We run contract sanding shops at many sites and want to take hand sanding off our people.
We need a compact six-axis robot arm with a twin air-driven sanding head, and about 400 a year.

1. It carries 7 kg, head included, with the load's centre up to 40 mm in front of the tool face. It reaches 700 mm from the base axis to the wrist centre.
2. It presses with up to 50 N at any point of a pad. It sands level and upright faces in one run, without a tool change.
3. The head takes two of our standard 6 bar orbital sanders: pad 130 x 82 mm, four M5 threads on 12 x 40 mm.
4. Other tools must fit later, on ISO 9409-1-31.5-4-M5.
5. It covers at least 300° around its stand. No axis is slower than 220°/s.
6. It returns to a taught point within ±0.05 mm.
7. It stands upright on our steel stands: 260 mm square top, four M12 threads on a 200 mm square, and two 8 mm dowels 152 mm apart on the front line of that square. Body and plugs may overhang.
8. It weighs at most 40 kg with the head, so that two people or one hoist hook can place it.
9. The air is full of sanding dust, which must stay out of the drives. Hoses and cables must not catch on the work.
10. It holds its load when power fails. A runaway into the end of travel must not break the structure.
11. Our own fitters repair it. Routine wear parts are changed with the arm on its stand and no wire cut.
12. After two years unplugged it still knows its position.
13. The control cabinet stands apart and runs on single-phase 230 V.
14. This is a middle-priced machine. The maker has machining, sheet metal and assembly in house, and the usual suppliers of castings, forgings, mouldings, coatings, electronics and drive parts.

## Design

**What the load asks of each joint**

1. The lengths come from the reach. The shoulder sits 15 mm ahead of the base axis, the upper arm is 300 mm, and the forearm is 385 mm with a 35 mm elbow offset. Stretched out, that is 15 + 300 + √(385² + 35²) = 702 mm.

2. There are two load cases. Case A is 7 kg, centred 120 mm from the wrist centre. Case B is a 2 kg head pressing with 50 N at a pad's edge, about 200 mm from the wrist centre. I estimate 19 kg of links beyond the shoulder, centred 300 mm out, which is 56 N m. Case A adds 68.7 N x 0.807 m = 55 N m. Case B adds 44 N m from pressing upward, the worst direction, and about 16 from the head, so B governs.

| Axis | Lasting torque asked, N m | Joint rating, N m | Drive |
|---|---|---|---|
| 1 | 45 | 87 | 400 W, belt 24:36, 80:1 |
| 2 | 116 | 135 | 600 W, direct, 100:1 |
| 3 | 57 | 75 | 400 W, belt 24:36, 100:1 |
| 4 | 14 | 20 | 150 W, belt 28:56, 50:1 |
| 5 | 14 | 20 | 150 W, belt 44:44, 100:1 |
| 6 | 4 | 9 | frameless motor, 50:1 |

Axis 4 shows how the small joints are rated: 0.477 N m x 2 = 0.95, less an estimated 0.55 of seal and grease drag, x 50 = 20 N m. Axis 1 lifts nothing, but it must accelerate about 8.3 kg m² (114 J at full speed). Its 137 N m peak gives 16.5 rad/s², so it reaches 300°/s in about 0.3 s.

**Forks, so that both sides of a joint work**

3. Shoulder, elbow and wrist each turn in a fork. The left cheek holds the reducer. The right cheek holds a hollow journal with a thin ball bearing. The alternative is a link hung on one side of the joint, where the reducer's bearing alone would take axis 1's 137 N m as a tilting moment. In the fork, about 125 mm between bearings turns that into 1.1 kN on each side. The hollow journal also gives the harness a way through.

4. All six reducers are strain-wave units with their own crossed roller bearing and seals. A planetary gearhead costs less, but 0.05 mm at 700 mm is only 15 seconds of arc, so its backlash rules it out.

**Nine lines through a turning arm**

5. A harness outside the arm is easier to replace, but it needs slack for 340° at the base, and that slack catches the work. So it runs inside. Nine lines make a bundle about 23 mm across, and it passes through a 25 mm acetal pipe in axis 1. A motor on that axis would block the pipe, so motor 1 hangs beside it and drives by belt. Axis 4 is built the same way. Its reducer is size 25 because the harness needs the bore, not because of the torque.

6. Motor 2 lies on its own axis, in the arm's hub, and ends under the turret's right cover. The harness passes beside its 60 mm frame through the journal's 80 mm lined bore.

7. Motor 3 sits in the crotch of the upper arm, 157 mm below the elbow. At the elbow its 1.6 kg would cost axis 2 another 2.5 N m, and it would fill the room that motor 4 and the harness need.

8. A housed 150 W motor is 106 mm long. Behind reducer 6 it would end 63 mm behind the wrist centre, and the wrist drum's radius is 48. So axis 6 gets a frameless motor, brake and encoder, carried by a turned sleeve.

9. The harness is tied to a bracket in each link from base to forearm, so that it twists between ties and never in a plug. It parts at a connector under the upper arm's right cover and can be renewed in halves.

**A head that sands two ways**

10. The two sanders stand at right angles. With the flange pointing down, one pad meets a level face and the sponge pad meets an upright one. Side by side and facing the same way, they would need the wrist turned by 90° for each change of face. The price is range: with this head axis 5 is held to ±85° and axis 6 to ±70°, so that the head and its hoses clear the arm.

**Ends of travel**

11. Axis 1 stops on an 18 mm steel pin in a urethane ring. Axis 2 meets urethane blocks. I estimate 67 J for its overrun: the rear block gives 10 mm at 13 kN (½ x 13 x 10 = 65 J), while the front one has room for only 6 mm at 22 kN. Axis 3 has a urethane collar and axis 5 has pads. Axes 4 and 6 turn more than once round and have no hard stop.

**Making 400 a year**

- Six links: A356 aluminium, sand cast, heat treated to T6, then milled and painted. Milling hollow forks from solid would turn most of the block into chips, and die-casting tools are hard to repay at 400. Casting asks for a parting on the middle plane, 1.4° of draft, walls of about 5 mm and 2 mm of stock on fitted faces. Both seats of a fork are bored in one clamping.
- Seven covers: PC-ABS, moulded with 2.5 mm walls. They need a true rim to squeeze a 1 mm gasket to 0.8 mm. The moulds are a heavy charge at this volume.
- Journals, reducer pulleys, motor sleeve and seal ring: turned 6061. Rotor shaft and tool flange: turned C45. Cable pipes: turned acetal. Stop pin: turned 42CrMo4, hardened and tempered.
- Motor plates, panels and brackets: laser-cut sheet, bent where needed. The aluminium motor plates also lead heat into the castings.
- Tool block and sander bracket: milled 6061.
- Gaskets: cut from 1 mm nitrile sheet. Battery board: FR4, etched and placed.
- Bought: motors, reducers, belts, bearings, seals, buffers, connectors, fittings and sanders.

**Order of assembly**

1. Fit reducer 1, stop, motor 1 and belt to the base.
2. Lower the turret on, with the cable pipe.
3. Slide the upper arm's hub between the cheeks. Fit reducer 2, journal and motor 2.
4. Add the elbow with drive 3, then drive 4, the forearm, the wrist and drive 5.
5. Build the axis 6 cartridge on the bench and push it in. Press the flange's dowel on the bench too, so that no pressing force goes through the reducer.
6. Draw in the two harness halves, join and tie them.
7. Set the zero positions with a 4 mm gauge pin (axes 2, 3, 5) or marks (1, 4, 6). Close the covers and mount the head.

**Service on the stand**

- Belt 1: the motor plate's two screws are reached from above, through a plugged hole in the turret. The harness runs through this belt, so the connector plate comes off, motor 1 is unplugged, the base's cable tie is cut, and the belt is passed over the sockets, air inlets and earth wire one by one.
- Belt 4: forearm and head are first laid on a support, as for belts 3 and 5; then the cable ties in upper arm and elbow are cut, the earth wire is unscrewed at the elbow, and the forearm's lines are unlatched in the upper arm and drawn back.
- Belts 3 and 5 lie under the left covers. Their brakes hold only through them, so forearm and head are first laid on a support. This is a bought trestle of adjustable height, with a padded board that takes both, and it is to come with each arm, but isn't in the model yet. It bears 50 kg; the links beyond the shoulder and the load weigh about 19 + 7 = 26 kg.
- The encoder cell is changed from outside, under a screw cap.

**Check against the brief**

1. Payload and reach: met on torque, with axis 2 the tightest at 111 of 135 N m; reach 702 mm. Link masses and drag are estimates.
2. Pressing, level and upright faces: not yet shown on torque. Axis 2 needs 116 of 135 N m, but if the links grow as the arm does from 30 to 34 kg (see 8), their 56 N m become 63 and the sum 123, which leaves under a tenth. Their masses and centres must be worked out from the model before release; if the sum then fails, the links must become lighter. As axis 5 is held to 85°, the forearm must slope down by at least 5° to set the lower pad flat on a level face. There is no force sensor, so how steadily it presses is to be tested.
3. Sanders: met for mounting, on the 12 x 40 mm pattern; missed for air as long as the feed is 6 bar. Each has its own 6 x 4 mm air line, which I estimate loses 1 bar at 200 l/min, so 1 x (170/200)² = 0.7 bar at a sander's 170 l/min. Fed with 6 bar, that leaves about 5.3 at the valve block and somewhat less at the sander; its power is to be tested. So the feed must be at least 6 + 0.7 = 6.7 bar. That is too much for a 6 bar valve block, so the head has one for 7 bar. The arm's lines bear no more than 7, so the loss right up to the sander must be measured first.
4. Tool flange: met, with four M5 threads on a 31.5 mm circle, a 40 mm pilot, a 20 mm recess and a 5 mm pin hole.
5. Range and speed: met, 340° and 250°/s on the slowest axes. Motors 4 and 5 then turn at 6,667 of 6,700 rpm on their fastest moves.
6. Repeatability: to be tested.
7. Stand: met; the foot is 236 x 230 mm on the 260 mm top, with four M12 clearance holes on a 200 mm square and two 8 mm dowel holes 152 mm apart on its front line.
8. Mass: met on estimate, 30 kg; a more cautious link-by-link sum gives 34 kg. An M10 thread on the forearm takes a lifting eye.
9. Dust: gaskets and seals are in place; to be tested. Nothing hangs outside between base and forearm. The head's two hoses do bow freely beside the forearm, and could catch on a tall workpiece, so that need is missed. A sprung guide on the forearm must draw the bow in; its reach over axes 5 and 6 is to be tried.
10. Power failure and runaway: every axis has a brake; holding and stops are to be tested. For a runaway the need is missed. The front block of axis 2 is renewed after a full blow; 22 kN x 0.153 m from the shoulder = 3.4 kN m, which may overload reducer 1 and its screws. Both blocks need a longer stroke, worked out from what reducer and screws bear while the motor still pushes; it costs axis 2 some travel, and whether such blocks fit between neck and deck must be checked. Axes 4 and 6 have no stop, so a runaway could tear their lines. With the head on, axis 5 can drive it into the forearm before the pads are met. Axis 4 needs a fixed stop and less than one turn; axes 5 and 6 need stops that are fitted with the head, just past its limits.
11. Repair: met for belt 1 and the cell; for belts 3, 4 and 5 it is met only once the trestle comes with the arm. The V-ring seal at the shoulder and the reducers are bigger jobs: for the seal the upper arm leaves its fork, and at axes 1 and 4 all beyond the reducer comes off first. May the seal wait for an overhaul? The buyer must say.
12. Memory: met, 8.5 Ah / 0.3 mA = 28,000 h, about three years.
13. Supply: met on the arm's side. The five housed motors are 230 V types, and the cabinet's leads enter by two sockets of different size that cannot be crossed. The cabinet itself is not part of this design.
14. Price: not costed, so not shown; the parts must be priced at 400 a year before release.

One more risk is voids in the heavy corners of the castings; the first ones should be X-rayed.

**To do next**

1. Add the hose guide, trestle, longer blocks and new stops: the model below lacks them, and all hold up its release. So does the buyer's answer on the shoulder seal, as a no would change the shoulder.
2. Measure the air loss before the release: if the sanders need a feed of more than 7 bar, the arm needs wider lines. Raise the feed before the first delivery.
3. Also before the release, work out the links' masses and centres from the model, and price the parts at 400 a year.

design.py (build123d, millimetres) builds the pieces and their assembly, and ends with product, the parts list, where each made piece names the folder of its shop programs. Its other words: bodies: what moves as one, the first standing still; joins: how the copies of a body hold; joints: a tree, each at 0 in the pose drawn; couples: gears, screws, belts and cables; cables: drawn only; order: each copy with the way it comes from, and how far; show: about six seconds of the product at work; stands: false if it is held, hung or bolted down; mounted: what a wall, door or bench holds; yearly: how many are made in a year; spec: the ratings, loads, sizes and flows of such a product; drives: what moves each axis; tools: tool points with their payload; unit: two parts of one bought reducer or screw. Part 1 of 4:

FILE: design.py
"""Six-axis arm, 7 kg and 700 mm, with a twin pneumatic sanding head.

Each link is drawn in a frame of its own: X forward (along axis 4 in elbow and forearm, along axis 6 in the wrist),
Y along the crosswise axes, Z up. The belts of axes 3 and 5 run on the left (+Y) side and the harness on the right (-Y).
"""
import math
from bisect import bisect
from collections import namedtuple
from functools import cache
from itertools import accumulate

from build123d import *


# ---------------------------------------------------------------- skeleton
SHOULDER_X, SHOULDER_Z = 15, 330
UPPER_ARM, ELBOW_OFFSET, FOREARM, FLANGE = 300, 35, 385, 80
POSE = {1: 30, 2: -9.5, 3: 30.5, 4: 0, 5: 61, 6: 43}  # from the upright upper arm and level forearm
# The arm's own ranges, which hold for any tool that clears them.
RANGE = {1: (-170, 170), 2: (-92, 130), 3: (-180, 66), 4: (-190, 190), 5: (-120, 120), 6: (-360, 360)}
# This head's tool record in the controller narrows two axes: the head keeps 15 from the forearm, and its hoses never wind round the wrist.
HEAD_LIMITS = {5: (-85, 85), 6: (-70, 70)}

FOOT_H, ANCHOR_LENGTH, ANCHOR_WASHER = 14, 30, 2.5
STAND = ANCHOR_LENGTH - ANCHOR_WASHER - FOOT_H  # the anchor screws go this far into the user's stand, and end at z = 0

X, Y, Z = Vector(1, 0, 0), Vector(0, 1, 0), Vector(0, 0, 1)
TURRET = Pos(0, 0, STAND)
BASE = TURRET * Rot(0, 0, -POSE[1])
ARM = TURRET * Pos(SHOULDER_X, 0, SHOULDER_Z) * Rot(0, POSE[2], 0)
ELBOW = ARM * Pos(0, 0, UPPER_ARM) * Rot(0, POSE[3], 0) * Pos(0, 0, ELBOW_OFFSET)
FORE = ELBOW * Rot(POSE[4], 0, 0)
WRIST = FORE * Pos(FOREARM, 0, 0) * Rot(0, POSE[5], 0)
TOOL = WRIST * Pos(FLANGE, 0, 0) * Rot(0, 90, 0) * Rot(0, 0, 180 - POSE[6])  # Z out of the flange

# ---------------------------------------------------------------- shop sizes
WALL, STOCK, DRAFT = 5, 2, 1.4  # castings: wall, machining stock, degrees
SLOPE = math.tan(math.radians(DRAFT))
PRINT = 25  # length of the core prints
LEAD_IN = 0.5  # chamfer on seats and pilots
EDGE_BREAK = 0.5  # on milled edges that a hand meets; on the castings it is cut but not drawn
SLIP = 0.06  # comes off the diameter of a pilot
BOND, FLOAT = 0.03, 0.4  # a ball bearing's outer ring is bonded, so that a warm seat keeps it: play on the diameter, and spare depth for the stack of sizes
TIGHT_SHAFT, TIGHT_SMALL = 0.012, 0.006  # k5 under the inner rings: journals, rotor shaft
COVER_WALL, COVER_FILLET = 2.5, 1.5  # the fillet lies inside the elbow cover's front wall
GASKET, SQUEEZED = 1, 0.8  # as cut, and under a cover
PITCH = {2: 0.4, 2.5: 0.45, 3: 0.5, 4: 0.7, 5: 0.8, 6: 1, 8: 1.25, 10: 1.5, 12: 1.75}
CORE = {2: 1.6, 2.5: 2.05, 3: 2.5, 4: 3.3, 5: 4.2, 6: 5, 8: 6.8, 10: 8.5, 12: 10.2}  # tap drills
CLEAR = {2: 2.4, 2.5: 2.9, 3: 3.4, 4: 4.5, 5: 5.5, 12: 13.5}
HEAD = {2: (3.8, 1.5), 2.5: (4.5, 2), 3: (5.5, 2.5), 4: (7, 3), 5: (8.5, 4), 12: (18, 10)}  # ISO 4762: diameter, key
COUNTERBORE_M3 = 6.4  # DIN 974
BUTTON = {3: 5.7, 4: 7.6, 5: 9.5}  # ISO 7380: diameter
POINT = 140  # drill point, degrees

# ---------------------------------------------------------------- drives, all
Reducer = namedtuple("Reducer", "od flange pcd n m body depth out_z bore shaft out_d out_pcd out_n out_m out_thread in_d in_pcd stub")
REDUCER = {  # z = 0 is the flange's face on the input side; the output looks up
    1: Reducer(115, 9, 102, 12, 4, 90, 27.5, 21, 29, 35, 76, 57, 12, 4, 6, 42, 35.5, 6),
    2: Reducer(115, 9, 105, 12, 4, 94, 24, 21, 14, 30, 82, 72, 12, 5, 7.5, 36, 0, 2),
    3: Reducer(115, 9, 102, 12, 4, 90, 10, 21, 29, 35, 76, 57, 12, 4, 6, 42, 35.5, 6),
    4: Reducer(115, 7, 102, 12, 4, 90, 18, 17, 29, 35, 76, 57, 12, 4, 6, 42, 35.5, 6),  # sized by the harness in its bore
    5: Reducer(72, 6, 65, 8, 3, 57, 3, 14.5, 12, 20, 48, 36, 8, 3, 6, 32, 25.5, 5),
    6: Reducer(69, 5, 61, 8, 3, 50, 15, 12, 8, 14, 40, 30, 12, 3, 6, 20, 0, 2),
}
INPUT_COVER = (64, 6)  # unit 4 steps down to this diameter, behind a pilot of this length
RATIO = {1: 80, 2: 100, 3: 100, 4: 50, 5: 100, 6: 50}
Motor = namedtuple("Motor", "frame pilot pcd m flange shaft shaft_l key stator brake encoder")
MOTOR_150 = Motor(40, 30, 46, 3, 5, 8, 20, 3, 57, 29, 20)
MOTOR_400 = Motor(60, 50, 70, 4, 7, 14, 30, 5, 62, 31, 22)
MOTOR_600 = MOTOR_400._replace(stator=82)
Groove = namedtuple("Groove", "r depth flank tip")  # HTD, ISO 13050: bottom radius, depth, flank angle, radius at the tooth's tip
GROOVE_5M = Groove(1.56, 2.16, 6, 0.48)
GROOVE_3M = Groove(1.02, 1.28, 15, 0.3)  # the standard's bottom radius is 0.91, too small for a cutter of this reach
Belt = namedtuple("Belt", "pitch width small large groove land back rim web lap reach")  # small, large: teeth on motor and reducer
BELT_5M = Belt(5, 9, 24, 36, GROOVE_5M, 0.57, 1.1, 2, 4, 4, 28)  # lap: of the pulley over the input; reach: motor face to belt
BELT_3M = Belt(3, 6, 28, 56, GROOVE_3M, 0.38, 0.8, 2, 2.5, 3, 16)
BELT = {1: (BELT_5M, 56), 3: (BELT_5M, 94), 4: (BELT_3M, 74), 5: (BELT_3M._replace(small=44, large=44, reach=16.5), 121)}  # and its teeth
TENSION = 4  # travel of a motor plate, which sets its belt
Journal = namedtuple("Journal", "d od width bore pilot flange thick pcd n m")  # d, od, width: its ball bearing
JOURNAL = {2: Journal(90, 106, 8, 83, 94, 112, 5, 103, 6, 4), 3: Journal(60, 78, 10, 50, 80, 100, 5, 90, 6, 4), 5: Journal(40, 52, 7, 32, 54, 70, 3, 62, 4, 3)}
LINER = 1.5  # wall of the polymer bush in each journal
PIPE, COLLAR, PIPE_LENGTH = (28, 25), (44, 3), {1: 67, 4: 52}  # the cable pipes: outside and bore; the collar under the link; from there to the far end
PAD_STOP = (12, 40, 6)  # the urethane pads that end axis 5

# ---------------------------------------------------------------- harness, all
TUBE = 6  # the air lines
# Every line ends in a flat plug, keyed to its own socket, which passes the 9 mm between motor 2 and its liner, and the pipes beside the other lines.
FLAT_PLUG, MATED = (8, 16), 30  # thickness and width; length of a plug and socket together
# Diameter; direction in the round bundle of axis 1; flat of motor 2 and place along it; direction in the bundle from the upper arm on. None: in the middle.
Line = namedtuple("Line", "d first flat along second")
LINES = {"motor 2": Line(6.5, 22.5, 0, 0, None), "motor 3": Line(6.5, 157.5, 135, 6.4, None), "motor 4": Line(6, 202.5, 135, 0, 180),
         "signals": Line(5, 247.5, 135, -5.7, 240), "air 2": Line(TUBE, 292.5, 90, 9.3, 120), "air 1": Line(TUBE, 112.5, 90, 3.1, None),
         "motor 6": Line(6, 337.5, 90, -3.1, 300), "motor 5": Line(6, 67.5, 90, -9.3, 60), "earth": Line(3, None, 45, 0, 0)}
RING_1, RING_3, ROW_PITCH = 8.3, 6.2, 6.6  # radii of the two bundles' outer lines; two rows in the turret
ROUND_1, ROUND_3 = RING_1 + 3.3, RING_3 + 3  # the bundles' own radii
MOTOR_STRAP_Y, ANGLED_PLUG = -59, 7.5  # in the arm's frame; the plug of motor 2 stands this far over its frame, and looks at the strap
# The lines to elbow and forearm part under the arm's right cover, where nothing twists. Their plugs lie side by side on the tail of the bracket.
BREAK_X, BREAK_WIDTH, BREAK_SCREW, BREAK_EAR = -45, 54, 19, 2  # the connector: from the bracket's screws; its frame; its own screws, from its middle; its ears
BREAKS = {"motor 4": 22, "signals": 13.2, "air 2": 4.4, "air 1": -4.4, "motor 6": -13.2, "motor 5": -22}  # across the row
HOSE_CLAMP, HOSE_PITCH, HOSE_HIGH = (28, 10, 17), 18, 11.5  # twin clamp at each end of the head's supply hoses; their distance, and their height in it

# ---------------------------------------------------------------- base
FOOT, FOOT_R, ANCHORS = 230, 17, 200
BASE_R0, BASE_R1, BASE_H, BAND = 115, 130, 189, 10
BASE_WALL, DECK, PAD = 4, 7, 12  # side wall, top wall, and under the reducer
FLOOR_D, FLOOR_PCD, FLOOR_DEEP, FLOOR_OPEN = 220, 209, 5, 200  # recess for the bottom plate
BOX_X, BOX_HALF, BOX_Z = -132, 70, (24, 156)  # connector box
# The motor plate hangs under two posts, on screws that come down through wide holes from the deck, so that the belt is set with the robot bolted down
POSTS, POST, POST_WASHER = [(51, -46), (51, 46)], (29, 17), (15, 2)  # places; length and width; diameter and thickness
SHEET = 2  # cover plates

# ---------------------------------------------------------------- turret
SKIRT_Z, SKIRT_EDGE, DECK_Z = 190, 12, 220
HUB_R, HUB_HALF, FORK_GAP, CHEEK_WALL, RIM = 65, 62, 2, 7.5, 9
TURRET_JOINT = 95  # the covers' faces
HUMP_HALF, HUMP_Z, TUNNEL_HALF = 43, 246, 37
ACCESS = 66  # plugged holes in the hump and in the forearm's nose, for the screws of outputs 1 and 4
# Outlines seen along Y run anticlockwise round circles (x, z, radius); a negative radius is hollow.
TURRET_TOP = [(84, 260, -30), (SHOULDER_X, SHOULDER_Z, 67), (-8, 332, 59)]
TURRET_CHEEK = [(-70, 234, -14), (-62, 208, 11), (58, 206, 11), (64, 233, -14), *TURRET_TOP]
TURRET_COVER = [(-36, 232, 20), (29, 232, 20), *TURRET_TOP]

# ---------------------------------------------------------------- upper arm
ARM_JOINT, ELBOW_HALF, NECK_EDGE = 88, 66, 12
ARM_TILT = 10  # of the neck and of the belt
ARM_TOP = [(72, 158, -60), (0, 262, 63), (0, UPPER_ARM, 67), (-362, 215, -300)]
ARM_SIDE = [(0, 0, 59), (28, 88, -28), *ARM_TOP, (-34, 86, 38)]
ARM_COVER = [(-49, 124, 20), (-15, 118, 20), *ARM_TOP]
FLARE = (-52, -44)  # along the belt from the motor: where the neck widens
CROTCH = 37  # the fork's floor, to clear motor 3
DUST_RING = (114, 127, 8)  # V-ring V-110L: seat, lip, fitted width
COUNTERFACE = 138  # milled for its lip, inside the turret's left cheek

# ---------------------------------------------------------------- elbow, forearm, wrist
# Rows: x, bottom, top, half width, fullness of the section.
ELBOW_ROWS = [(-90, -34, 14, 44, 3), (-87, -50, 33, 53, 3.2), (-81, -61, 48, 58, 3.4), (-71, -69, 60, 61, 3.5), (-52, -76, 67, 63, 3.6),
              (0, -80, 72, 63, 3.6), (60, -76, 72, 63, 3.5), (100, -70, 69, 64, 3.1), (128, -66, 66, 64, 2.9)]
FORE_ROWS = [(121, -66, 66, 64, 2.9), (155, -65, 66, 66, 3), (200, -60, 60, 67, 3.6), (250, -56, 56, 67, 4), (320, -53, 53, 67, 4.2), (FOREARM, -51, 51, 67, 4.2)]
ELBOW_FRONT, FORE_REAR, ELBOW_BARREL = 124, 125.5, 63
LID_Z, LID_X, LEDGE_Z = 40, 99, 14  # the elbow cover's face and front end; ledges of the motor bracket
MOTOR4_Y = 14
ELBOW_MARK = 64  # the zero marks of axis 4 meet on top, from this height out
FORE_JOINT, FORE_STEP, FORE_RIM = 50, 199, 7.5
FORE_COVER = [(213, -37, 13), (FOREARM, 0, 44.5), (213, 37, 13)]
WRIST_R, WRIST_HALF, WRIST_GAP, WRIST_WALL, WRIST_FACE = 48, 35, 1.5, 5.5, 56
FORK_X = 319  # nose of the forearm's fork
SERVICE = (250, 92, 44, 51)  # plate on top of the forearm: middle, length, width, height of its seat
EYE_X, EYE_THREAD, PLUG_D = 150, 10, 19  # the black plug on the forearm closes the thread for a lifting eye

# Covers: outline at the joint, outline of the flat face, joint, outer face, fullness of the flank, screw size,
# screws as (circle of the outline, direction).
Cover = namedtuple("Cover", "base face joint top flank m screws")
TURRET_SCREWS = [(3, 30), (3, -30), (1, -50), (0, 230), (4, 180), (4, 120)]
ARM_SCREWS = [(4, 35), (3, -12), (2, -25), (1, -100), (5, 180), (4, 145)]
FORE_SCREWS = [(0, 235), (2, 125), (1, 65), (1, -65), (0, 272, 0.42), (1, 88, 0.58)]
COVERS = {
    "turret right": Cover(TURRET_COVER, [(-24, 240, 12), (19, 240, 12), (74, 262, -40), (3, 333, 46), (-11, 335, 43)], -TURRET_JOINT, -158, (0.1, 0.3), 4, TURRET_SCREWS),
    "turret left": Cover(TURRET_COVER, [(-26, 238, 12), (21, 238, 12), (84, 262, -44), (13, 330, 51), (-6, 332, 45)], TURRET_JOINT, 124, (0.1, 0.3), 4, TURRET_SCREWS),
    "arm right": Cover(ARM_COVER, [(-35, 176, 12), (-18, 172, 12), (72, 176, -70), (-4, 268, 44), (-3, UPPER_ARM, 49), (-362, 226, -315)], -ARM_JOINT, -150, (0.24, 0.5), 4, ARM_SCREWS),
    "arm left": Cover(ARM_COVER, [(-37, 168, 12), (-19, 165, 12), (72, 172, -70), (-3, 266, 44), (0, UPPER_ARM, 49), (-362, 226, -315)], ARM_JOINT, 138, (0.1, 0.4), 4, ARM_SCREWS),
    "forearm right": Cover(FORE_COVER, [(226, -24, 10), (FOREARM, 0, 31), (226, 24, 10)], -FORE_JOINT, -68, (0.15, 0.4), 3, FORE_SCREWS),
    "forearm left": Cover(FORE_COVER, [(226, -24, 10), (FOREARM, 0, 31), (226, 24, 10)], FORE_JOINT, 68, (0.15, 0.4), 3, FORE_SCREWS),
}
SCREW_SEAT = 3  # under the heads of the cover screws
GATE_PAD = (7, 2)  # width and height of the flat on a rim's side, where the gate is trimmed clear of the gasket


# ================================================================ helpers
def on(at, way):
    """A place at a point, with its Z along way."""
    return Plane(at, x_dir=Y if abs(way.X) > 0.9 else X, z_dir=way).location


def up(place, z):
    return place * Pos(0, 0, z)


def flip(place):
    return place * Rot(180, 0, 0)


def circle_of(place, pcd, n, start=0):
    return [place * Rot(0, 0, start + 360 * k / n) * Pos(pcd / 2, 0, 0) for k in range(n)]


def turned(profile, place=Location()):
    """A solid of revolution about Z from points (radius, z)."""
    return Solid.revolve(Face(Wire.make_polygon([(r, 0, z) for r, z in profile])), 360, Axis.Z).moved(place)


def rod(d, z0, z1, place=Location()):
    return Solid.make_cylinder(d / 2, z1 - z0, Plane.XY.offset(z0)).moved(place)


def block(x0, x1, y0, y1, z0, z1):
    return Solid.make_box(abs(x1 - x0), abs(y1 - y0), abs(z1 - z0), Plane((min(x0, x1), min(y0, y1), min(z0, z1))))


def normals(circles):
    """The outward direction of the tangent from each circle to the next, in radians."""
    pairs = zip(circles, circles[1:] + circles[:1])
    return [math.atan2(b[1] - a[1], b[0] - a[0]) - math.acos((a[2] - b[2]) / math.dist(a[:2], b[:2])) for a, b in pairs]


def outline(circles, y, inset=0):
    """A closed line of arcs and tangents round circles, at y."""
    def point(c, angle):
        return Vector(c[0] + (c[2] - inset) * math.cos(angle), y, c[1] + (c[2] - inset) * math.sin(angle))
    ways, edges = normals(circles), []
    for k, c in enumerate(circles):
        a, b = ways[k - 1], ways[k]
        turn = (b - a) % math.tau if c[2] > 0 else -((a - b) % math.tau)
        edges += [Edge.make_three_point_arc(point(c, a), point(c, a + turn / 2), point(c, b)), Edge.make_line(point(c, b), point(circles[(k + 1) % len(circles)], b))]
    return Wire(edges)


def oblong(x0, x1, z0, z1, r):
    return [(x0 + r, z0 + r, r), (x1 - r, z0 + r, r), (x1 - r, z1 - r, r), (x0 + r, z1 - r, r)]


def slotted(x, z, length, width):
    return [(x + side * (length - width) / 2, z, width / 2) for side in (-1, 1)]


def prism(circles, y0, y1, inset=0):
    return Solid.extrude(Face(outline(circles, y0, inset)), Y * (y1 - y0))


FLAT = Rot(-90, 0, 0)  # lays an outline flat: its y becomes -z, its z becomes y


def lying(circles, z0, z1, inset=0):
    return prism(circles, -z0, -z1, inset).moved(FLAT)


def tapered(circles, y0, y1, inset=0):
    """A prism that narrows by the draft from y0 to y1."""
    return Solid.make_loft([outline(circles, y0, inset), outline(circles, y1, inset + abs(y1 - y0) * SLOPE)], ruled=True)


def drafted(circles, half, inset=0, true_at=None):
    """A prism with draft both ways from the parting at y = 0; it has the outline's sizes at y = true_at, or at its ends."""
    true_at = half if true_at is None else true_at
    return Solid.make_loft([outline(circles, y, inset + (abs(y) - true_at) * SLOPE) for y in (-half, 0, half)], ruled=True)


def barrel(r, half, x=0, z=0):
    """A drum about Y with draft both ways."""
    return turned([(0, -half), (r - half * SLOPE, -half), (r, 0), (r - half * SLOPE, half), (0, half)], on((x, 0, z), Y))


def section(x, z0, z1, half, n):
    """The outline across X at x; n: 2 an ellipse, 4 nearly square. Both halves lean in from y = 0 by the draft."""
    mid, high, edges = (z0 + z1) / 2, (z1 - z0) / 2, []
    for wide in (half, -half):
        lean, turns = SLOPE * half, [k * math.pi / 400 for k in range(401)]
        rise = [abs(math.sin(t)) ** (2 / n) if 0 < k < 400 else 0 for k, t in enumerate(turns)]
        fine = [Vector(x, wide * r, mid + (high - lean * r) * math.copysign(abs(math.cos(t)) ** (2 / n), math.cos(t))) for t, r in zip(turns, rise)]
        run = [0, *accumulate((b - a).length for a, b in zip(fine, fine[1:]))]
        spots = [(bisect(run, s := run[-1] * k / 12) - 1, s) for k in range(1, 12)]
        points = [fine[0], *(fine[i] + (fine[i + 1] - fine[i]) * ((s - run[i]) / (run[i + 1] - run[i])) for i, s in spots), fine[-1]]
        ways = [Vector(0, way * wide, -lean).normalized() * (run[-1] / 12) for way in (1, -1)]
        edges.append(Edge.make_spline(points, ways, parameters=list(range(13)), scale=False))
    return Wire(edges)


def even(rows, count=20):
    """Rows at even steps, on curves that pass through the given ones and never overshoot them."""
    steps = [math.hypot(b[0] - a[0], max(abs(v - u) for u, v in zip(a[1:4], b[1:4]))) for a, b in zip(rows, rows[1:])]
    rates = [[(v - u) / h for u, v in zip(a, b)] for a, b, h in zip(rows, rows[1:], steps)]
    slopes = [rates[0], *([2 * p * q / (p + q) if p * q > 0 else 0 for p, q in zip(a, b)] for a, b in zip(rates, rates[1:])), rates[-1]]
    out = []
    for i in range(count):
        s, k = i * sum(steps) / (count - 1), 0
        while k < len(steps) - 1 and s > steps[k]:
            s, k = s - steps[k], k + 1
        t, h = s / steps[k], steps[k]
        out.append([(1 + 2 * t) * (1 - t) ** 2 * a + t * (1 - t) ** 2 * h * p + t * t * (3 - 2 * t) * b + t * t * (t - 1) * h * q for a, b, p, q in zip(rows[k], rows[k + 1], slopes[k], slopes[k + 1])])
    return out


def lofted(rows, wall=0):
    """A smooth solid along X through rows; with wall, the room inside it."""
    rows = even(rows)
    if wall:
        near = [(rows[max(k - 1, 0)], rows[min(k + 1, len(rows) - 1)]) for k in range(len(rows))]
        leans = [math.atan2(b[2] - b[1] - a[2] + a[1] + 2 * (b[3] - a[3]), 4 * (b[0] - a[0])) for a, b in near]
        rows = [(x + wall * math.sin(t), z0 + wall * math.cos(t), z1 - wall * math.cos(t), half - wall * math.cos(t), n) for (x, z0, z1, half, n), t in zip(rows, leans)]
    return Solid.make_loft([section(*row) for row in rows])


# Machined features. Each place lies at the mouth, with its Z out of the metal.
Holes = namedtuple("Holes", "name places d depth kind", defaults=["plain"])  # kind: plain, tapped, reamed or flat
Seat = namedtuple("Seat", "name place d depth fit", defaults=[True])
BackFace = namedtuple("BackFace", "name place d depth bore")  # a face behind a wall, reached through the bore
Notch = namedtuple("Notch", "name place d depth")  # a slot from its place out through the rim, along X
OVER = 3  # a cut starts this far outside the mouth
BACK_FACE, NOTCH_RUN = 5, 8  # height of a back face's cut; length of a notch's


def drill_depth(holes):
    return holes.depth + {"tapped": 2 * PITCH.get(holes.d, 0), "reamed": 1}.get(holes.kind, 0)


def cutter(feature):
    """What a feature takes away, at the origin."""
    r, deep = feature.d / 2, feature.depth
    if isinstance(feature, BackFace):
        return rod(feature.d, -deep - BACK_FACE, -deep)
    if isinstance(feature, Notch):
        return rod(feature.d, -deep, 0.5) + block(0, NOTCH_RUN, -r, r, -deep, 0.5)
    if isinstance(feature, Seat):
        lead = LEAD_IN if feature.fit else 0
        return turned([(0, OVER), (r + lead, OVER), *([(r + lead, 0), (r, -lead)] if lead else []), (r, -deep), (0, -deep)])
    core, full = {"tapped": CORE.get(feature.d), "reamed": feature.d - 0.2}.get(feature.kind, feature.d) / 2, drill_depth(feature)
    point = 0 if feature.kind == "flat" else core / math.tan(math.radians(POINT / 2))
    return turned([(0, 0.5), (r, 0.5), (r, -deep), *([(core, -deep), (core, -full)] if core < r else []), (0, -full - point)])


def machine(features):
    """Takes the features off the piece that is being built."""
    for feature in features:
        tool = cutter(feature)
        add([tool.moved(p) for p in (feature.places if isinstance(feature, Holes) else [feature.place])], mode=Mode.SUBTRACT)


def through(m, wall):
    """Depth of a thread that runs out behind a wall."""
    return wall + 2 * PITCH[m] + 0.2


def pitch_r(belt, teeth):
    return teeth * belt.pitch / math.tau


def centres(axis):
    """Distance of the pulleys that the belt of an axis fits."""
    belt, teeth = BELT[axis]
    r1, r2, c = pitch_r(belt, belt.small), pitch_r(belt, belt.large), teeth * belt.pitch / 2
    for _ in range(20):
        a = math.asin((r2 - r1) / c)
        c = (teeth * belt.pitch - r1 * (math.pi - 2 * a) - r2 * (math.pi + 2 * a)) / (2 * math.cos(a))
    return c


# ================================================================ where the drives sit, each in its link's frame
TURRET_SEAT = HUB_HALF + FORK_GAP + CHEEK_WALL  # floors of the cheeks
ARM_SEAT = ELBOW_HALF + FORK_GAP + CHEEK_WALL
FORE_SEAT = WRIST_HALF + WRIST_GAP + WRIST_WALL
SEAT4, SEAT6 = 111, 58
HOUSING_AT = {  # on the link before the axis
    1: on((0, 0, BASE_H), Z),
    2: on((SHOULDER_X, TURRET_SEAT + REDUCER[2].flange, SHOULDER_Z), -Y),
    3: on((0, ARM_SEAT + REDUCER[3].flange, UPPER_ARM), -Y),
    4: on((SEAT4, 0, 0), X),
    5: on((FOREARM, FORE_SEAT + REDUCER[5].flange, 0), -Y),
    6: on((SEAT6, 0, 0), X),
}
OUTPUT_AT = {  # on the link after it
    1: HOUSING_AT[1],
    2: on((0, TURRET_SEAT + REDUCER[2].flange, 0), -Y) * Rot(0, 0, 15),
    3: on((0, ARM_SEAT + REDUCER[3].flange, -ELBOW_OFFSET), -Y),
    4: HOUSING_AT[4],
    5: on((0, FORE_SEAT + REDUCER[5].flange, 0), -Y) * Rot(0, 0, 22.5),
    6: Pos(0, 0, SEAT6 - FLANGE) * Rot(0, 0, 15),
}
PILOT = {1: 2.5, 2: 2.5, 3: 2.5, 4: 2.5, 5: 1.5}  # depth of an output in its link
GRIP = {1: 7, 2: 11.5, 3: 7, 4: 7, 5: 3.3}  # wall behind it
WAY = {1: 38, 2: MOTOR_600.pilot, 3: 44, 4: 38, 5: 22}  # bore through that wall
JOURNAL_AT = {2: on((SHOULDER_X, -TURRET_SEAT, SHOULDER_Z), -Y), 3: on((0, -ARM_SEAT, UPPER_ARM), -Y), 5: on((FOREARM, -FORE_SEAT, 0), -Y) * Rot(0, 0, 45)}
BEARING_AT = {2: on((0, -HUB_HALF, 0), -Y), 3: on((0, -ELBOW_HALF, -ELBOW_OFFSET), -Y), 5: on((0, -WRIST_HALF, 0), -Y)}
JOURNAL_REACH = {2: TURRET_SEAT - HUB_HALF, 3: ARM_SEAT - ELBOW_HALF, 5: FORE_SEAT - WRIST_HALF}


def belt_face(belt):
    return belt.width + 1


def input_at(axis):
    """End of a reducer's input shaft, Z away from the reducer."""
    return flip(up(HOUSING_AT[axis], -REDUCER[axis].depth - REDUCER[axis].stub))


def motor_at(axis):
    """Face of a belt motor: Z along its shaft, X toward the reducer."""
    belt = BELT[axis][0]
    end = input_at(axis)
    plane = up(end, belt.rim + belt_face(belt) / 2 - belt.lap).position
    toward = {1: -X, 3: Z.rotate(Axis.Y, ARM_TILT), 4: -Z.rotate(Axis.X, -math.degrees(math.asin(MOTOR4_Y / centres(4)))), 5: X}[axis]
    shaft = {1: Z, 3: Y, 4: X, 5: Y}[axis]
    return Plane(plane - toward * centres(axis) - shaft * belt.reach, x_dir=toward, z_dir=shaft).location


MOTOR_AT = {axis: motor_at(axis) for axis in BELT}
MOTOR_AT[2] = on((0, HUB_HALF - PILOT[2] - GRIP[2], 0), Y)
MOTOR = {1: MOTOR_400, 2: MOTOR_600, 3: MOTOR_400, 4: MOTOR_150, 5: MOTOR_150}
FRAME_AT = {**MOTOR_AT, 2: MOTOR_AT[2] * Rot(0, 0, 90), 3: MOTOR_AT[3] * Rot(0, 0, 180), 4: on(MOTOR_AT[4].position, X) * Rot(0, 0, 180),
            5: MOTOR_AT[5] * Rot(0, 0, 180)}  # the motors' square flanges; the plug looks along X
NECK = Pos(MOTOR_AT[3].position.X, 0, MOTOR_AT[3].position.Z) * Rot(0, ARM_TILT, 0)
PLATE = {1: 8, 3: 5, 4: 4, 5: 4}  # thickness of the motor plates; they are aluminium, and lead the heat into the casting
PLATE_SCREW = {1: 5, 3: 3, 4: 4, 5: 3}
SLOT_WIDTH = {3: 3.6, 5: CLEAR[3]}  # in the flat plates; the thicker one takes the coarse clearance
SLOT_WASHER = {3: (3.2, 9, 1), 4: (4.3, 12, 1.6)}  # DIN 7349 for M3 and M4, which bridge the slots: bore, diameter, thickness
SHIM = 1  # under the plate of motor 4; changed for 0.5 or 1.5, it sets that belt, and the plate's slots trim it
SLOTS = {  # the plates' screws, from the motor's middle
    1: [(centres(1) - x, y) for x, y in POSTS],
    3: [(x, y) for x in (48, 74) for y in (-11, 11)],
    5: [(x, y) for x in (-33, 36) for y in (-9, 9)],
}
BRACKET_X = 52
BRACKET_SCREWS = [on((BRACKET_X, y, LEDGE_Z), Z) for y in (-42, 42)]


def flange_places(axis):
    """Mouths of the threads that hold a reducer's flange."""
    r = REDUCER[axis]
    return circle_of(HOUSING_AT[axis] if axis in (1, 4, 6) else flip(up(HOUSING_AT[axis], r.flange)), r.pcd, r.n)


def output_places(axis):
    """Where the screws meet an output, Z toward the reducer. The four of axis 2 under the motor's corners stay free."""
    r = REDUCER[axis]
    places = circle_of(up(OUTPUT_AT[axis], r.out_z), r.out_pcd, r.out_n)
    return [flip(p) for k, p in enumerate(places) if axis != 2 or k % 3 != 1]


def output_features(axis, label):
    r = REDUCER[axis]
    face = flip(up(OUTPUT_AT[axis], r.out_z))
    found = [Seat(f"pilot of {label}", up(face, PILOT[axis]), r.out_d, PILOT[axis]),
             Seat("middle bore", face, WAY[axis], GRIP[axis] + STOCK + 3, axis != 5),
             Holes("output screws", output_places(axis), CLEAR[r.out_m], GRIP[axis] + 1)]
    found += [Seat("seat of the pipe's collar", face, COLLAR[0] + 0.4, COLLAR[1], False)] * (axis in PIPE_LENGTH)
    return found + [BackFace("seat of the screw heads", face, 82 if axis == 2 else r.out_pcd + HEAD[r.out_m][0] + 2.5, GRIP[axis], WAY[axis])] * (axis != 5)


# Mastering: with axis 2, 3 or 5 at zero, a gauge pin goes through the right cheek into the link. Axes 1, 4 and 6 have marks
GAUGE_PIN, GAUGE_AT = 4, {2: Pos(0, -60, 0), 3: Pos(0, -55, 0), 5: Pos(-39, 0, 0)}  # from the axis, seen from the right
MARK_NOTCH = 2  # width and depth


def cheek_features(axis, wall):
    """Seats of the reducer in the left cheek and of the journal in the right one."""
    r, j = REDUCER[axis], JOURNAL[axis]
    return [Seat("reducer seat", flip(up(HOUSING_AT[axis], r.flange)), r.body, wall + STOCK),
            Holes("reducer screws", flange_places(axis), r.m, through(r.m, wall), "tapped"),
            Seat("journal seat", JOURNAL_AT[axis], j.pilot, wall + 0.5),
            Holes("journal screws", circle_of(JOURNAL_AT[axis], j.pcd, j.n), j.m, through(j.m, wall), "tapped"),
            Holes("gauge pin hole", [on(JOURNAL_AT[axis].position, -Y) * GAUGE_AT[axis]], GAUGE_PIN, wall + 0.5, "reamed")]


def bearing_features(axis, wall):
    j = JOURNAL[axis]
    return [Seat("bearing seat", BEARING_AT[axis], j.od + BOND, j.width + FLOAT), Seat("bearing shoulder", up(BEARING_AT[axis], -j.width), j.od - 5, wall, False),
            Holes("gauge pin seat", [BEARING_AT[axis] * GAUGE_AT[axis]], GAUGE_PIN, 3.5, "reamed")]


def slot_places(axis):
    """Where a motor plate's screws cross its seat."""
    return [MOTOR_AT[axis] * Pos(x, y, 0) if axis != 1 else flip(MOTOR_AT[1] * Pos(x, y, PLATE[1])) for x, y in SLOTS[axis]]


# The harness is tied to a bracket in every link up to the forearm, so that it twists between two ties and never in a plug
TIE_AT = {"base": on((-57, 0, 28), -Z), "turret": on((0, -TURRET_SEAT, 241), -Y) * Rot(0, 0, -90), "arm": on((-17, -ARM_SEAT, 220), -Y) * Rot(0, 0, 78),
          "elbow": on((-46, 0, LEDGE_Z), Z), "forearm": on((214, FORE_SEAT - WRIST_WALL, 0), -Y) * Rot(0, 0, 180)}  # X runs along the tongue
FOOT_HOLES, TONGUE_HOLES = [(-10, -14), (-10, 14)], [(0, -19), (0, 19)]  # of the turret's bent bracket; of the flat ones
# Each of these links has an earth screw of its own
EARTH_SCREW = {"base": TIE_AT["base"] * Pos(-24, 19, 0), "turret": on((-38, -TURRET_SEAT, 262), -Y) * Rot(0, 0, 90), "arm": on((-43, -ARM_SEAT, 188), -Y) * Rot(0, 0, -100),
               "elbow": TIE_AT["elbow"] * Pos(0, -34, 0) * Rot(0, 0, 90), "forearm": on((308, -FORE_SEAT, -12), -Y) * Rot(0, 0, 180)}


def tie_places(link):
    return [TIE_AT[link] * Pos(*p) for p in (FOOT_HOLES if link == "turret" else TONGUE_HOLES)]


def harness_threads(link, wall):
    """For the bracket and the earth screw. The forearm's bracket stands inside, and its threads are cut from outside."""
    places = [flip(up(p, -wall)) for p in tie_places(link)] if link == "forearm" else tie_places(link)
    return [Holes("harness bracket screws", places, 4, through(4, wall), "tapped"), Holes("earth screw", [EARTH_SCREW[link]], 4, through(4, wall), "tapped")]


BOSS = (10, 9)  # diameter and height of the bosses for these threads in base and elbow; they are little thicker than the arms that feed them


def boss_places(link):
    return [*tie_places(link), EARTH_SCREW[link]]


def spot_faces(places, d=BOSS[0] + 8):
    return [Seat("spot face", up(p, STOCK), d, STOCK, False) for p in places]


def cover_spots(cover):
    """The screws of a cover: x, z and the outward direction."""
    edge, spots = cover.m + 0.6, []
    for k, angle, *along in cover.screws:
        a, b = cover.base[k], cover.base[(k + 1) % len(cover.base)]
        way, t = (normals(cover.base)[k], along[0]) if along else (math.radians(angle), 0)
        x, z, r = (u + (v - u) * t for u, v in zip(a, b))
        spots.append((x + (r - edge) * math.cos(way), z + (r - edge) * math.sin(way), way))
    return spots


def cover_places(name):
    cover = COVERS[name]
    return [on((x, cover.joint, z), Y * math.copysign(1, cover.joint)) for x, z, _ in cover_spots(cover)]


def cover_threads(link):
    return [Holes("cover screws", cover_places(name), cover.m, 2 * cover.m + 1.5, "tapped") for name, cover in COVERS.items() if name.startswith(link)]


# ================================================================ castings
# Each link is its skin less its room, as poured, with stock on the faces that fit; all part at y = 0.
def roofed(z0, z1, half):
    """Bounds a casting above and below, with draft toward both sides."""
    rise = half * SLOPE
    points = [(-half, z0), (0, z0 - rise), (half, z0), (half, z1), (0, z1 + rise), (-half, z1)]
    return Solid.extrude(Face(Wire.make_polygon([(-2 * half, y, z) for y, z in points])), X * 4 * half)


def gabled(x0, x1, half):
    """Bounds a casting behind and in front, with the same draft."""
    return drafted(oblong(x0, x1, -150, 150, 5), half)


def core_print(d, z0, z1, place):
    """A round print that lies in the parting, with a coned end at z1."""
    return turned([(0, z0), (d / 2, z0), (d / 2, z1), (0, z1 + math.copysign(2, z1 - z0))], place)


BOX_OUTLINE = oblong(BOX_X - 1.6, -80, *BOX_Z, 4)
BOX_FLANGE = 13  # width and depth of the frame that takes the screws
BOX_WINDOW = (BOX_HALF - BOX_FLANGE, BOX_Z[0] + BOX_FLANGE, BOX_Z[1] - BOX_FLANGE)  # half width, bottom, top
BOX_SCREWS = [on((BOX_X, y, z), -X) for y in (-BOX_HALF + 7, BOX_HALF - 7) for z in (BOX_Z[0] + 9, sum(BOX_Z) / 2, BOX_Z[1] - 9)]
FLOOR_SCREWS = circle_of(on((0, 0, FLOOR_DEEP), -Z), FLOOR_PCD, 6, 15)
ANCHOR_PLACES = [Pos(x, y, FOOT_H) for x in (-ANCHORS / 2, ANCHORS / 2) for y in (-ANCHORS / 2, ANCHORS / 2)]
CORNER_CUT = (80, 168, 6)  # the anchors' seats: cutter, its distance from axis 1, its height
POST_Z = MOTOR_AT[1].position.Z + PLATE[1]
POST_SCREWS = [Pos(x, y, BASE_H) for x, y in POSTS]
# The stop of axis 1, met at 170.5 degrees: a pin stands in a urethane ring and rocks on its foot when the turret's lug strikes it.
# An overrun with 7 kg outstretched at full speed (114 J) presses the ring in by 10, with 12 kN on the lug and 500 MPa in the pin
STOP_R, STOP_LUG = 92, (15, 3)  # from axis 1; the lug's width, and its gap over the deck
STOP_RING = (63, 17, 32)  # elastomer spring, ISO 10069: outside, bore, height
STOP_PIN, STOP_HEAD, STOP_FOOT = 18, (14, 15), (12, 16)  # diameter in the ring; diameter and length above it, and below it
STOP_AT = Pos(0, STOP_R, BASE_H)
MARK_TURN = -98
ZERO_DOT = Rot(0, 0, MARK_TURN) * on((BASE_R1, 0, BASE_H - 3), X)  # the zero plate is read against it


@cache
def base_skin():
    half = FOOT / 2
    with BuildPart() as skin:
        with BuildSketch(Plane.XY.offset(-10)):
            Polygon((-half, -half), (half, -half), (half + half * SLOPE, 0), (half, half), (-half, half), (-half - half * SLOPE, 0), align=None)
            fillet(vertices().filter_by(lambda v: abs(v.Y) > 1), FOOT_R)
        extrude(amount=FOOT_H + 20)
        add(roofed(-20, FOOT_H + 1.5, half + 1), mode=Mode.INTERSECT)
        band = BASE_H - BAND
        add(turned([(0, -10), (BASE_R0 - 2, -10), (BASE_R0, FOOT_H), (BASE_R1 - 0.5, band - 3), (BASE_R1 - 1.5, band - 1), (BASE_R1, band + 1), (BASE_R1, BASE_H + 10), (0, BASE_H + 10)]))
        add(drafted(BOX_OUTLINE, BOX_HALF))
        add(roofed(-1.5, BASE_H + 1.5, BASE_R1 + 1), mode=Mode.INTERSECT)
    return skin.part


def base_prints():
    half, z0, z1 = BOX_WINDOW
    r = STOP_RING[0] / 2
    return [core_print(FLOOR_OPEN, 20, -PRINT, Location()), core_print(REDUCER[1].body - 2 * STOCK, BASE_H - 30, BASE_H + PRINT, Location()),
            drafted(oblong(BOX_X - PRINT, -85, z0, z1, 6), half), tapered(oblong(-r - 4, r + 4, BASE_H - 8, BASE_H + PRINT, 6), 0, STOP_R + r)]


@cache
def base_room():
    under = BASE_H - DECK
    with BuildPart() as room:
        add(turned([(0, FOOT_H + 2), (BASE_R0 - WALL - 5, FOOT_H + 2), (BASE_R0 - BASE_WALL + 0.7, FOOT_H + 8), (BASE_R1 - BASE_WALL - 0.7, under - 7), (BASE_R1 - WALL - 6, under),
                    (72, under), (58, BASE_H - PAD), (0, BASE_H - PAD)]))
        for x, y in POSTS:
            add(lying(slotted(x, y, *POST), POST_Z - STOCK, BASE_H), mode=Mode.SUBTRACT)
        cup, floor, foot = STOP_RING[0] / 2 + WALL, -STOP_RING[2] - WALL, -STOP_RING[2] - STOP_FOOT[1] - WALL
        add(turned([(0, foot), (STOP_FOOT[0] + 1, foot), (STOP_FOOT[0] + 11, floor), (cup, floor), (cup, 0), (0, 0)], STOP_AT), mode=Mode.SUBTRACT)
        for p in tie_places("base"):  # arms from the rear wall
            add(block(-BASE_R1 + 15, p.position.X, p.position.Y - 4, p.position.Y + 4, p.position.Z + 1.5, p.position.Z + BOSS[1]), mode=Mode.SUBTRACT)
        add([rod(BOSS[0], -BOSS[1], STOCK, p) for p in boss_places("base")], mode=Mode.SUBTRACT)
        add(drafted(oblong(BOX_X + BOX_FLANGE, -85, *BOX_WINDOW[1:], 6), BOX_HALF - WALL))
        *prints, tail = base_prints()  # the tail print carries the core of the stop's cup
        add([*prints, tail - roofed(0, BASE_H + 1.5, BASE_R1 + 1), rod(STOP_RING[0] - 2 * STOCK, STOCK - STOP_RING[2], 10, STOP_AT)])
    return room.part


def base_features():
    r = REDUCER[1]
    return [Seat("recess of the bottom plate", on((0, 0, 0), -Z), FLOOR_D, FLOOR_DEEP, False),
            Holes("bottom plate screws", FLOOR_SCREWS, 4, 7.5, "tapped"),
            Holes("anchor holes", [flip(up(p, -FOOT_H)) for p in ANCHOR_PLACES], CLEAR[12], FOOT_H + 1),
            Holes("dowel holes", [on((ANCHORS / 2, y, 0), -Z) for y in (-76, 76)], 8, 9, "reamed"),
            *spot_faces(slot_places(1), POST[0] + 3), *spot_faces(boss_places("base")), *harness_threads("base", BOSS[1]),
            Holes("motor plate screws", POST_SCREWS, CLEAR[PLATE_SCREW[1]] + TENSION, BASE_H - POST_Z + STOCK + 0.5),
            Seat("reducer seat", HOUSING_AT[1], r.body, PAD + 0.5),
            Holes("reducer screws", flange_places(1), r.m, through(r.m, PAD), "tapped"),
            Seat("cup of the stop", STOP_AT, STOP_RING[0], STOP_RING[2]), Seat("room for the pin", up(STOP_AT, -STOP_RING[2]), STOP_PIN + 10, 8, False),
            Holes("socket of the pin", [up(STOP_AT, -STOP_RING[2] - 8)], STOP_FOOT[0] + 3, STOP_FOOT[1] - 8, "flat"),
            Holes("zero dot", [ZERO_DOT], 2, 0.5),
            Holes("connector plate screws", BOX_SCREWS, 4, 8, "tapped")]


def make_base():
    with BuildPart() as base:
        add(base_skin())
        add(base_room(), mode=Mode.SUBTRACT)
        add(block(BOX_X, FOOT, -FOOT, FOOT, 0, BASE_H), mode=Mode.INTERSECT)
        d, reach, high = CORNER_CUT
        add([rod(d, FOOT_H, FOOT_H + high, p) for p in circle_of(Location(), 2 * reach, 4, 45)], mode=Mode.SUBTRACT)
        machine(base_features())
    return base.part


MARK_AT = Rot(0, 0, MARK_TURN) * on((BASE_R1 - 2, 0, SKIRT_Z + 9), X)  # seat of the zero plate
MARK = (42, 13, 32)  # its length, height and screw distance
MARK_SCREWS = [MARK_AT * Pos(x, 0, 0) for x in (-MARK[2] / 2, MARK[2] / 2)]
COVER_FOOT = 211  # the cover faces are milled down to here
BOSS_Z = BASE_H + REDUCER[1].out_z - PILOT[1]
SKIRT_MARKS = [(-81, 6, 6), (-39, MARK_NOTCH, 8)]  # notches in the skirt's edge: direction, width, height
CHEEK_DOT = on((SHOULDER_X + TURRET_TOP[1][2] + 0.6, TURRET_SEAT - 3, SHOULDER_Z), X)  # faces the hub's notch when axis 2 is at zero
# The stops of axis 2: the arm's neck meets a urethane buffer in the deck's front edge at 131 degrees, and one on the deck behind at -93.
# An overrun with 7 kg outstretched at full speed (67 J) presses the rear one in by 10, with 13 kN; it springs back.
# The front one gives 6, with 22 kN, and is renewed afterwards. Each lies in a pocket, over a thickened deck
BUFFER = {"front": (16, 80, 12), "rear": (24, 90, 32)}  # length, width, height
BUFFER_AT = {"front": Pos(113.2, 0, 213.2) * Rot(0, 50, 0), "rear": Pos(-92, 0, 219.5)}
BUFFER_SUNK, BUFFER_BED = {"front": 6, "rear": 3}, {"front": 7, "rear": 12}  # depth of the pocket; metal under it
KEY_HOLE, KEY_AT = 12, Rot(0, 0, 160) * Pos(math.hypot(*POSTS[0]), 0, DECK_Z + 1.4)  # axis 1 brings this plugged hole over each screw of its motor plate


def buffer_room(end, grown, z0, z1):
    x, y = (v / 2 + grown for v in BUFFER[end][:2])
    return block(-x, x, -y, y, z0, z1).moved(BUFFER_AT[end])


def turret_gap():
    return drafted(oblong(-BASE_R1 - 15, BASE_R1 + 15, 205, 412, 10), HUB_HALF + FORK_GAP)


@cache
def turret_skin():
    with BuildPart() as skirt:
        with BuildSketch(Plane.XZ):
            Polygon((0, SKIRT_Z - 10), (BASE_R1, SKIRT_Z - 10), (BASE_R1, DECK_Z - 1), (0, DECK_Z + 4), align=None)
            fillet(vertices().group_by(Axis.X)[-1].sort_by(Axis.Y)[-1], SKIRT_EDGE)
        revolve(axis=Axis.Z)
        add(roofed(SKIRT_Z - 1.5, 300, BASE_R1 + 1), mode=Mode.INTERSECT)
        for side in (-1, 1):  # ledges under the covers
            with BuildSketch(Plane.YZ):
                Polygon(*[(side * y, z) for y, z in ((TURRET_JOINT + STOCK, COVER_FOOT + STOCK), (140, COVER_FOOT + 1), (140, 230), (TURRET_JOINT + STOCK, 230))], align=None)
            extrude(amount=100, both=True, mode=Mode.SUBTRACT)
    with BuildPart() as skin:
        add(drafted(TURRET_CHEEK, TURRET_JOINT + STOCK, true_at=TURRET_JOINT))
        add(turret_gap(), mode=Mode.SUBTRACT)
        add(skirt.part)
        add(prism(oblong(-HUMP_HALF, HUMP_HALF, 205, HUMP_Z, 7), -TURRET_SEAT + 3, TURRET_SEAT - 3))  # the harness runs in here
        add(rod(COUNTERFACE - 6, HUB_HALF + 0.5, TURRET_SEAT, on((SHOULDER_X, 0, SHOULDER_Z), Y)))  # stock
        add(block(-30, 40, -HUB_HALF, HUB_HALF, BUFFER_SUNK["front"], 30).moved(BUFFER_AT["front"]), mode=Mode.SUBTRACT)  # room for the neck
        add(buffer_room("rear", WALL, -WALL, BUFFER_SUNK["rear"]))
        add([buffer_room(end, 1, 0, 20) for end in BUFFER], mode=Mode.SUBTRACT)
    return skin.part


def turret_prints():
    return [core_print(2 * (BASE_R1 - WALL - 1), SKIRT_Z + 5, SKIRT_Z - PRINT, Location()),
            *[tapered(TURRET_COVER, s * (TURRET_SEAT + STOCK), s * (TURRET_JOINT + PRINT), RIM + STOCK) for s in (-1, 1)]]


@cache
def turret_room():
    r, inside, seat = REDUCER[1], BASE_R1 - WALL - 1, BOSS_Z + PILOT[1] + GRIP[1]
    with BuildPart() as room:
        add(turned([(0, SKIRT_Z), (inside, SKIRT_Z), (inside, DECK_Z - 13), (inside - 6, DECK_Z - 6), (56, DECK_Z - 4), (r.out_d / 2 + 7, DECK_Z - 7),
                    (r.out_d / 2 + 6, BOSS_Z - STOCK), (WAY[1] / 2 - STOCK, BOSS_Z - STOCK), (WAY[1] / 2 - STOCK, seat + STOCK), (ACCESS / 2, seat + STOCK), (ACCESS / 2, HUMP_Z + 5), (0, HUMP_Z + 5)]))
        for side in (-1, 1):
            add(block(-FOOT, FOOT, side * (TURRET_JOINT - WALL), side * FOOT, COVER_FOOT - WALL, 230), mode=Mode.SUBTRACT)
        add(prism(oblong(-TUNNEL_HALF, TUNNEL_HALF, DECK_Z + 3, HUMP_Z - WALL, 5), -TURRET_SEAT - 6, TURRET_SEAT - 9))  # harness tunnel
        add(turret_prints())
        for side, d in ((1, REDUCER[2].body), (-1, JOURNAL[2].pilot)):
            add(rod(d - 2 * STOCK, HUB_HALF - 2, TURRET_SEAT + 5, on((SHOULDER_X, 0, SHOULDER_Z), Y * side)))
        add(block(-STOP_LUG[0] / 2, STOP_LUG[0] / 2, -inside - 2, 12 - STOP_R, BASE_H + STOP_LUG[1], DECK_Z), mode=Mode.SUBTRACT)
        bed = BUFFER["front"][1] / 2 + WALL  # it ends one wall beside the buffer, and leaves the skirt's corner hollow
        add(block(-25, 30, -bed, bed, -BUFFER_BED["front"], 30).moved(BUFFER_AT["front"]), mode=Mode.SUBTRACT)
        add(block(-40, BUFFER["rear"][0] / 2, -HUB_HALF, HUB_HALF, -BUFFER_BED["rear"], 10).moved(BUFFER_AT["rear"]), mode=Mode.SUBTRACT)
        for p in MARK_SCREWS:
            add(rod(9, -10, 0, p), mode=Mode.SUBTRACT)
    return room.part

def turret_features():
    return [*output_features(1, "reducer 1"), *cheek_features(2, CHEEK_WALL), *cover_threads("turret"), *harness_threads("turret", CHEEK_WALL),
            BackFace("counterface of the V-ring", flip(up(HOUSING_AT[2], REDUCER[2].flange)), COUNTERFACE, CHEEK_WALL, REDUCER[2].body),
            *[Notch("mark", Rot(0, 0, turn) * flip(Pos(BASE_R1 - 1.5 + d / 2, 0, SKIRT_Z)), d, high) for turn, d, high in SKIRT_MARKS],
            Holes("key hole", [flip(up(KEY_AT, -CHEEK_WALL))], KEY_HOLE, CHEEK_WALL + 1), Holes("zero dot", [CHEEK_DOT], 2, 0.5), Holes("zero plate screws", MARK_SCREWS, 3, 6.5, "tapped")]


def make_turret():
    with BuildPart() as turret:
        add(turret_skin())
        add(turret_room(), mode=Mode.SUBTRACT)
        add(block(-FOOT, FOOT, -FOOT, FOOT, 0, SKIRT_Z), mode=Mode.SUBTRACT)
        add(rod(100, SKIRT_Z, BOSS_Z), mode=Mode.SUBTRACT)
        for side in (-1, 1):
            add(block(-110, 110, side * TURRET_JOINT, side * FOOT, COVER_FOOT, 420), mode=Mode.SUBTRACT)
            add(prism(TURRET_COVER, side * TURRET_SEAT, side * (TURRET_JOINT + 1), RIM), mode=Mode.SUBTRACT)
        add(block(-40, 40, -20, 20, 0, 5).moved(MARK_AT), mode=Mode.SUBTRACT)
        machine(turret_features())
    return turret.part


ARM_TRAY = [(-46, 150, 18), (-10, 144, 18), *ARM_TOP]
MOTOR3_WINDOW = oblong(-32, 32, -32, 32, 8)
RING_FLOOR, RING_ROOM = HUB_HALF + FORK_GAP - DUST_RING[2], HUB_R + 2  # the V-ring's groove: y, outer radius
# Behind the buffers of axis 2 the neck has a rib across its rear wall, and its front corner is filled
NECK_RIB, NECK_REAR, NECK_CORNER = (8, -53, -31), 35, 33.5  # height, from, to; the rear face and the corner, from motor 3
STOP_EAR = [(40, 209, 4), (83, 214, 4), (52, 234.8, 4)]  # on the left cheek; its upper face takes the collar of axis 3 squarely


def arm_blank(wall):
    """The upper arm without its fork: the side outline, narrowed to the neck, with rounded edges."""
    neck, over = HUB_HALF - 1 - wall, ARM_JOINT + 30
    z0, z1 = (z + wall * 0.6 for z in FLARE)
    with BuildPart() as scoop:
        with BuildSketch(Plane.YZ):
            Polygon((neck, -300), (200, -300), (200, z0 + (z1 - z0) * (200 - neck) / (ARM_JOINT - HUB_HALF)), (neck, z0), align=None)
            fillet(vertices().group_by(Axis.X)[0].sort_by(Axis.Y)[-1], 14 + wall)
        extrude(amount=200, both=True)
    with BuildPart() as blank:
        add(drafted(ARM_SIDE, over, wall, ARM_JOINT))
        add([scoop.part.moved(NECK), scoop.part.moved(NECK * Rot(0, 0, 180))], mode=Mode.SUBTRACT)
        cut = blank.faces().filter_by(lambda f: abs(f.normal_at().Y) > 0.3 and abs(f.center().Y) < over - 1)
        rims = [e for f in cut for e in f.edges() if abs((e @ 0).Y) + abs((e @ 1).Y) < 2 * over - 1 and sum(e in g.edges() for g in cut) == 1]
        fillet(rims, NECK_EDGE - wall)
    return blank.part


def arm_gap():
    """The floor falls away in front, so that the stop of axis 3 is met before the forearm touches."""
    floor = CROTCH + 1.5
    return drafted([(-66, floor + 4, 4), (23.5, floor - 8, -8), (55.5, 8, 4), (116, 8, 4), (116, 241, 4), (-66, 241, 4)], ELBOW_HALF + FORK_GAP).moved(NECK)


@cache
def arm_skin():
    with BuildPart() as skin:
        add(arm_blank(0))
        add(block(-150, 150, -ARM_JOINT - STOCK, ARM_JOINT + STOCK, -100, 400), mode=Mode.INTERSECT)
        add(barrel(HUB_R, HUB_HALF + STOCK))
        add(tapered(STOP_EAR, ELBOW_HALF, ARM_JOINT - 1))
    return skin.part


def arm_prints():
    return [*[tapered(ARM_TRAY, s * (ARM_SEAT + STOCK), s * (ARM_JOINT + PRINT), RIM + STOCK) for s in (-1, 1)],
            *[tapered(MOTOR3_WINDOW, s * (ELBOW_HALF + 2), s * (ARM_JOINT + PRINT), -0.5).moved(NECK) for s in (-1, 1)],
            *[turned([(0, 40), (d / 2, 40), (d / 2 - 1.2, HUB_HALF + PRINT), (0, HUB_HALF + PRINT)], on((0, 0, 0), Y * s)) for s, d in ((1, WAY[2] - 3), (-1, JOURNAL[2].od - 8))]]


@cache
def arm_room():
    inner = HUB_HALF - PILOT[2] - GRIP[2]
    with BuildPart() as room:
        add(arm_blank(WALL))
        add(block(-150, 150, -HUB_HALF + WALL + 2, HUB_HALF - WALL - 2, -150, CROTCH - WALL).moved(NECK), mode=Mode.INTERSECT)
        add(block(0, 30, -HUB_HALF, HUB_HALF, -30, 30).moved(NECK * Pos(30, 0, CROTCH - 8) * Rot(0, -36, 0)), mode=Mode.SUBTRACT)
        add(turned([(0, inner - STOCK), (HUB_R + 3, inner - STOCK), (HUB_R + 16, HUB_HALF - WALL), (0, HUB_HALF)], on((0, 0, 0), Y)), mode=Mode.SUBTRACT)  # runs out into the neck's wall, under the V-ring's groove
        add(rod(2 * HUB_R - 4, HUB_HALF - 12, HUB_HALF, on((0, 0, 0), -Y)), mode=Mode.SUBTRACT)
        add(barrel(HUB_R - WALL - 0.5, (inner - STOCK + HUB_HALF - 12) / 2).moved(Pos(0, (inner - STOCK - HUB_HALF + 12) / 2, 0)))
        add(prism(MOTOR3_WINDOW, -ARM_SEAT, ARM_SEAT).moved(NECK))
        high, z0, z1 = NECK_RIB
        add(block(-50, WALL + high - NECK_REAR, -HUB_HALF, HUB_HALF, z0, z1).moved(NECK), mode=Mode.SUBTRACT)
        add(block(NECK_CORNER, 50, -HUB_HALF, HUB_HALF, -16, 16).moved(NECK * Rot(0, -45, 0)), mode=Mode.SUBTRACT)
        add(arm_prints())
        for side, d in ((1, REDUCER[3].body), (-1, JOURNAL[3].pilot)):
            add(rod(d - 2 * STOCK, ELBOW_HALF - 2, ARM_SEAT + 5, on((0, 0, UPPER_ARM), Y * side)))
    return room.part


def motor_places(axis):
    """The four holes of a motor's flange, on its face."""
    return circle_of(FRAME_AT[axis], MOTOR[axis].pcd, 4, 45)


def arm_features():
    return [*output_features(2, "reducer 2"), *bearing_features(2, 6), *cheek_features(3, CHEEK_WALL), *cover_threads("arm"), *harness_threads("arm", CHEEK_WALL),
            Notch("zero mark", on((HUB_R + 0.5, RING_FLOOR, 0), Y), 6, 6),
            Holes("motor screws", [up(p, GRIP[2]) for p in motor_places(2)], 4, through(4, GRIP[2]), "tapped"),
            Holes("motor plate screws", slot_places(3), PLATE_SCREW[3], 4.8, "tapped")]


def make_upper_arm():
    with BuildPart() as arm:
        add(arm_skin())
        add([arm_gap(), arm_room()], mode=Mode.SUBTRACT)
        for side in (-1, 1):
            add(block(-150, 150, side * ARM_JOINT, side * FOOT, 0, 400), mode=Mode.SUBTRACT)
            add(prism(ARM_TRAY, side * ARM_SEAT, side * (ARM_JOINT + 1), RIM), mode=Mode.SUBTRACT)
            add(prism(MOTOR3_WINDOW, side * ARM_SEAT, side * (ARM_JOINT + 1), -1.5).moved(NECK), mode=Mode.SUBTRACT)
            add(rod(2 * HUB_R + 2, HUB_HALF, HUB_HALF + 5, on((0, 0, 0), Y * side)), mode=Mode.SUBTRACT)
        add(turned([(DUST_RING[0] / 2, RING_FLOOR), (RING_ROOM, RING_FLOOR), (RING_ROOM, HUB_HALF + 1), (DUST_RING[0] / 2, HUB_HALF + 1)], on((0, 0, 0), Y)), mode=Mode.SUBTRACT)
        machine(arm_features())
    return arm.part


LID_OPENING = [(-38, -15, 32), (80, -37, 12), (80, 37, 12), (-38, 15, 32)]
LID_SPOTS = [(-11, -54, -90), (-11, 54, 90), (72, -54, -90), (72, 54, 90), (-76, 0, 180)]  # x, y, outward
ELBOW_SCREWS = [on((x, y, LID_Z), Z) for x, y, _ in LID_SPOTS]
LID_FRONT = LID_X - 0.5
LEDGE = (BRACKET_X - 12, BRACKET_X + 12, 34, 49)  # from and to in x, from and to in y
# The stop of axis 3: a collar on the elbow's left side meets the cheek's ear at 66.5 degrees and its rear edge at -181.
# An overrun with 7 kg at full speed (21 J) presses it in by 5, with 8.4 kN. That is 84 N m at its seat; the screw holds the bush down up to 110
ELBOW_STOP, STOP_COLLAR, STOP_BUSH, STOP_SCREW = on((86, ELBOW_HALF, 20), Y), (42, 20), 20, 12  # the collar: diameter, height
STOP_BOSS = (26, 16)  # diameter, depth; it runs into the front wall


@cache
def elbow_form():
    return lofted(ELBOW_ROWS)
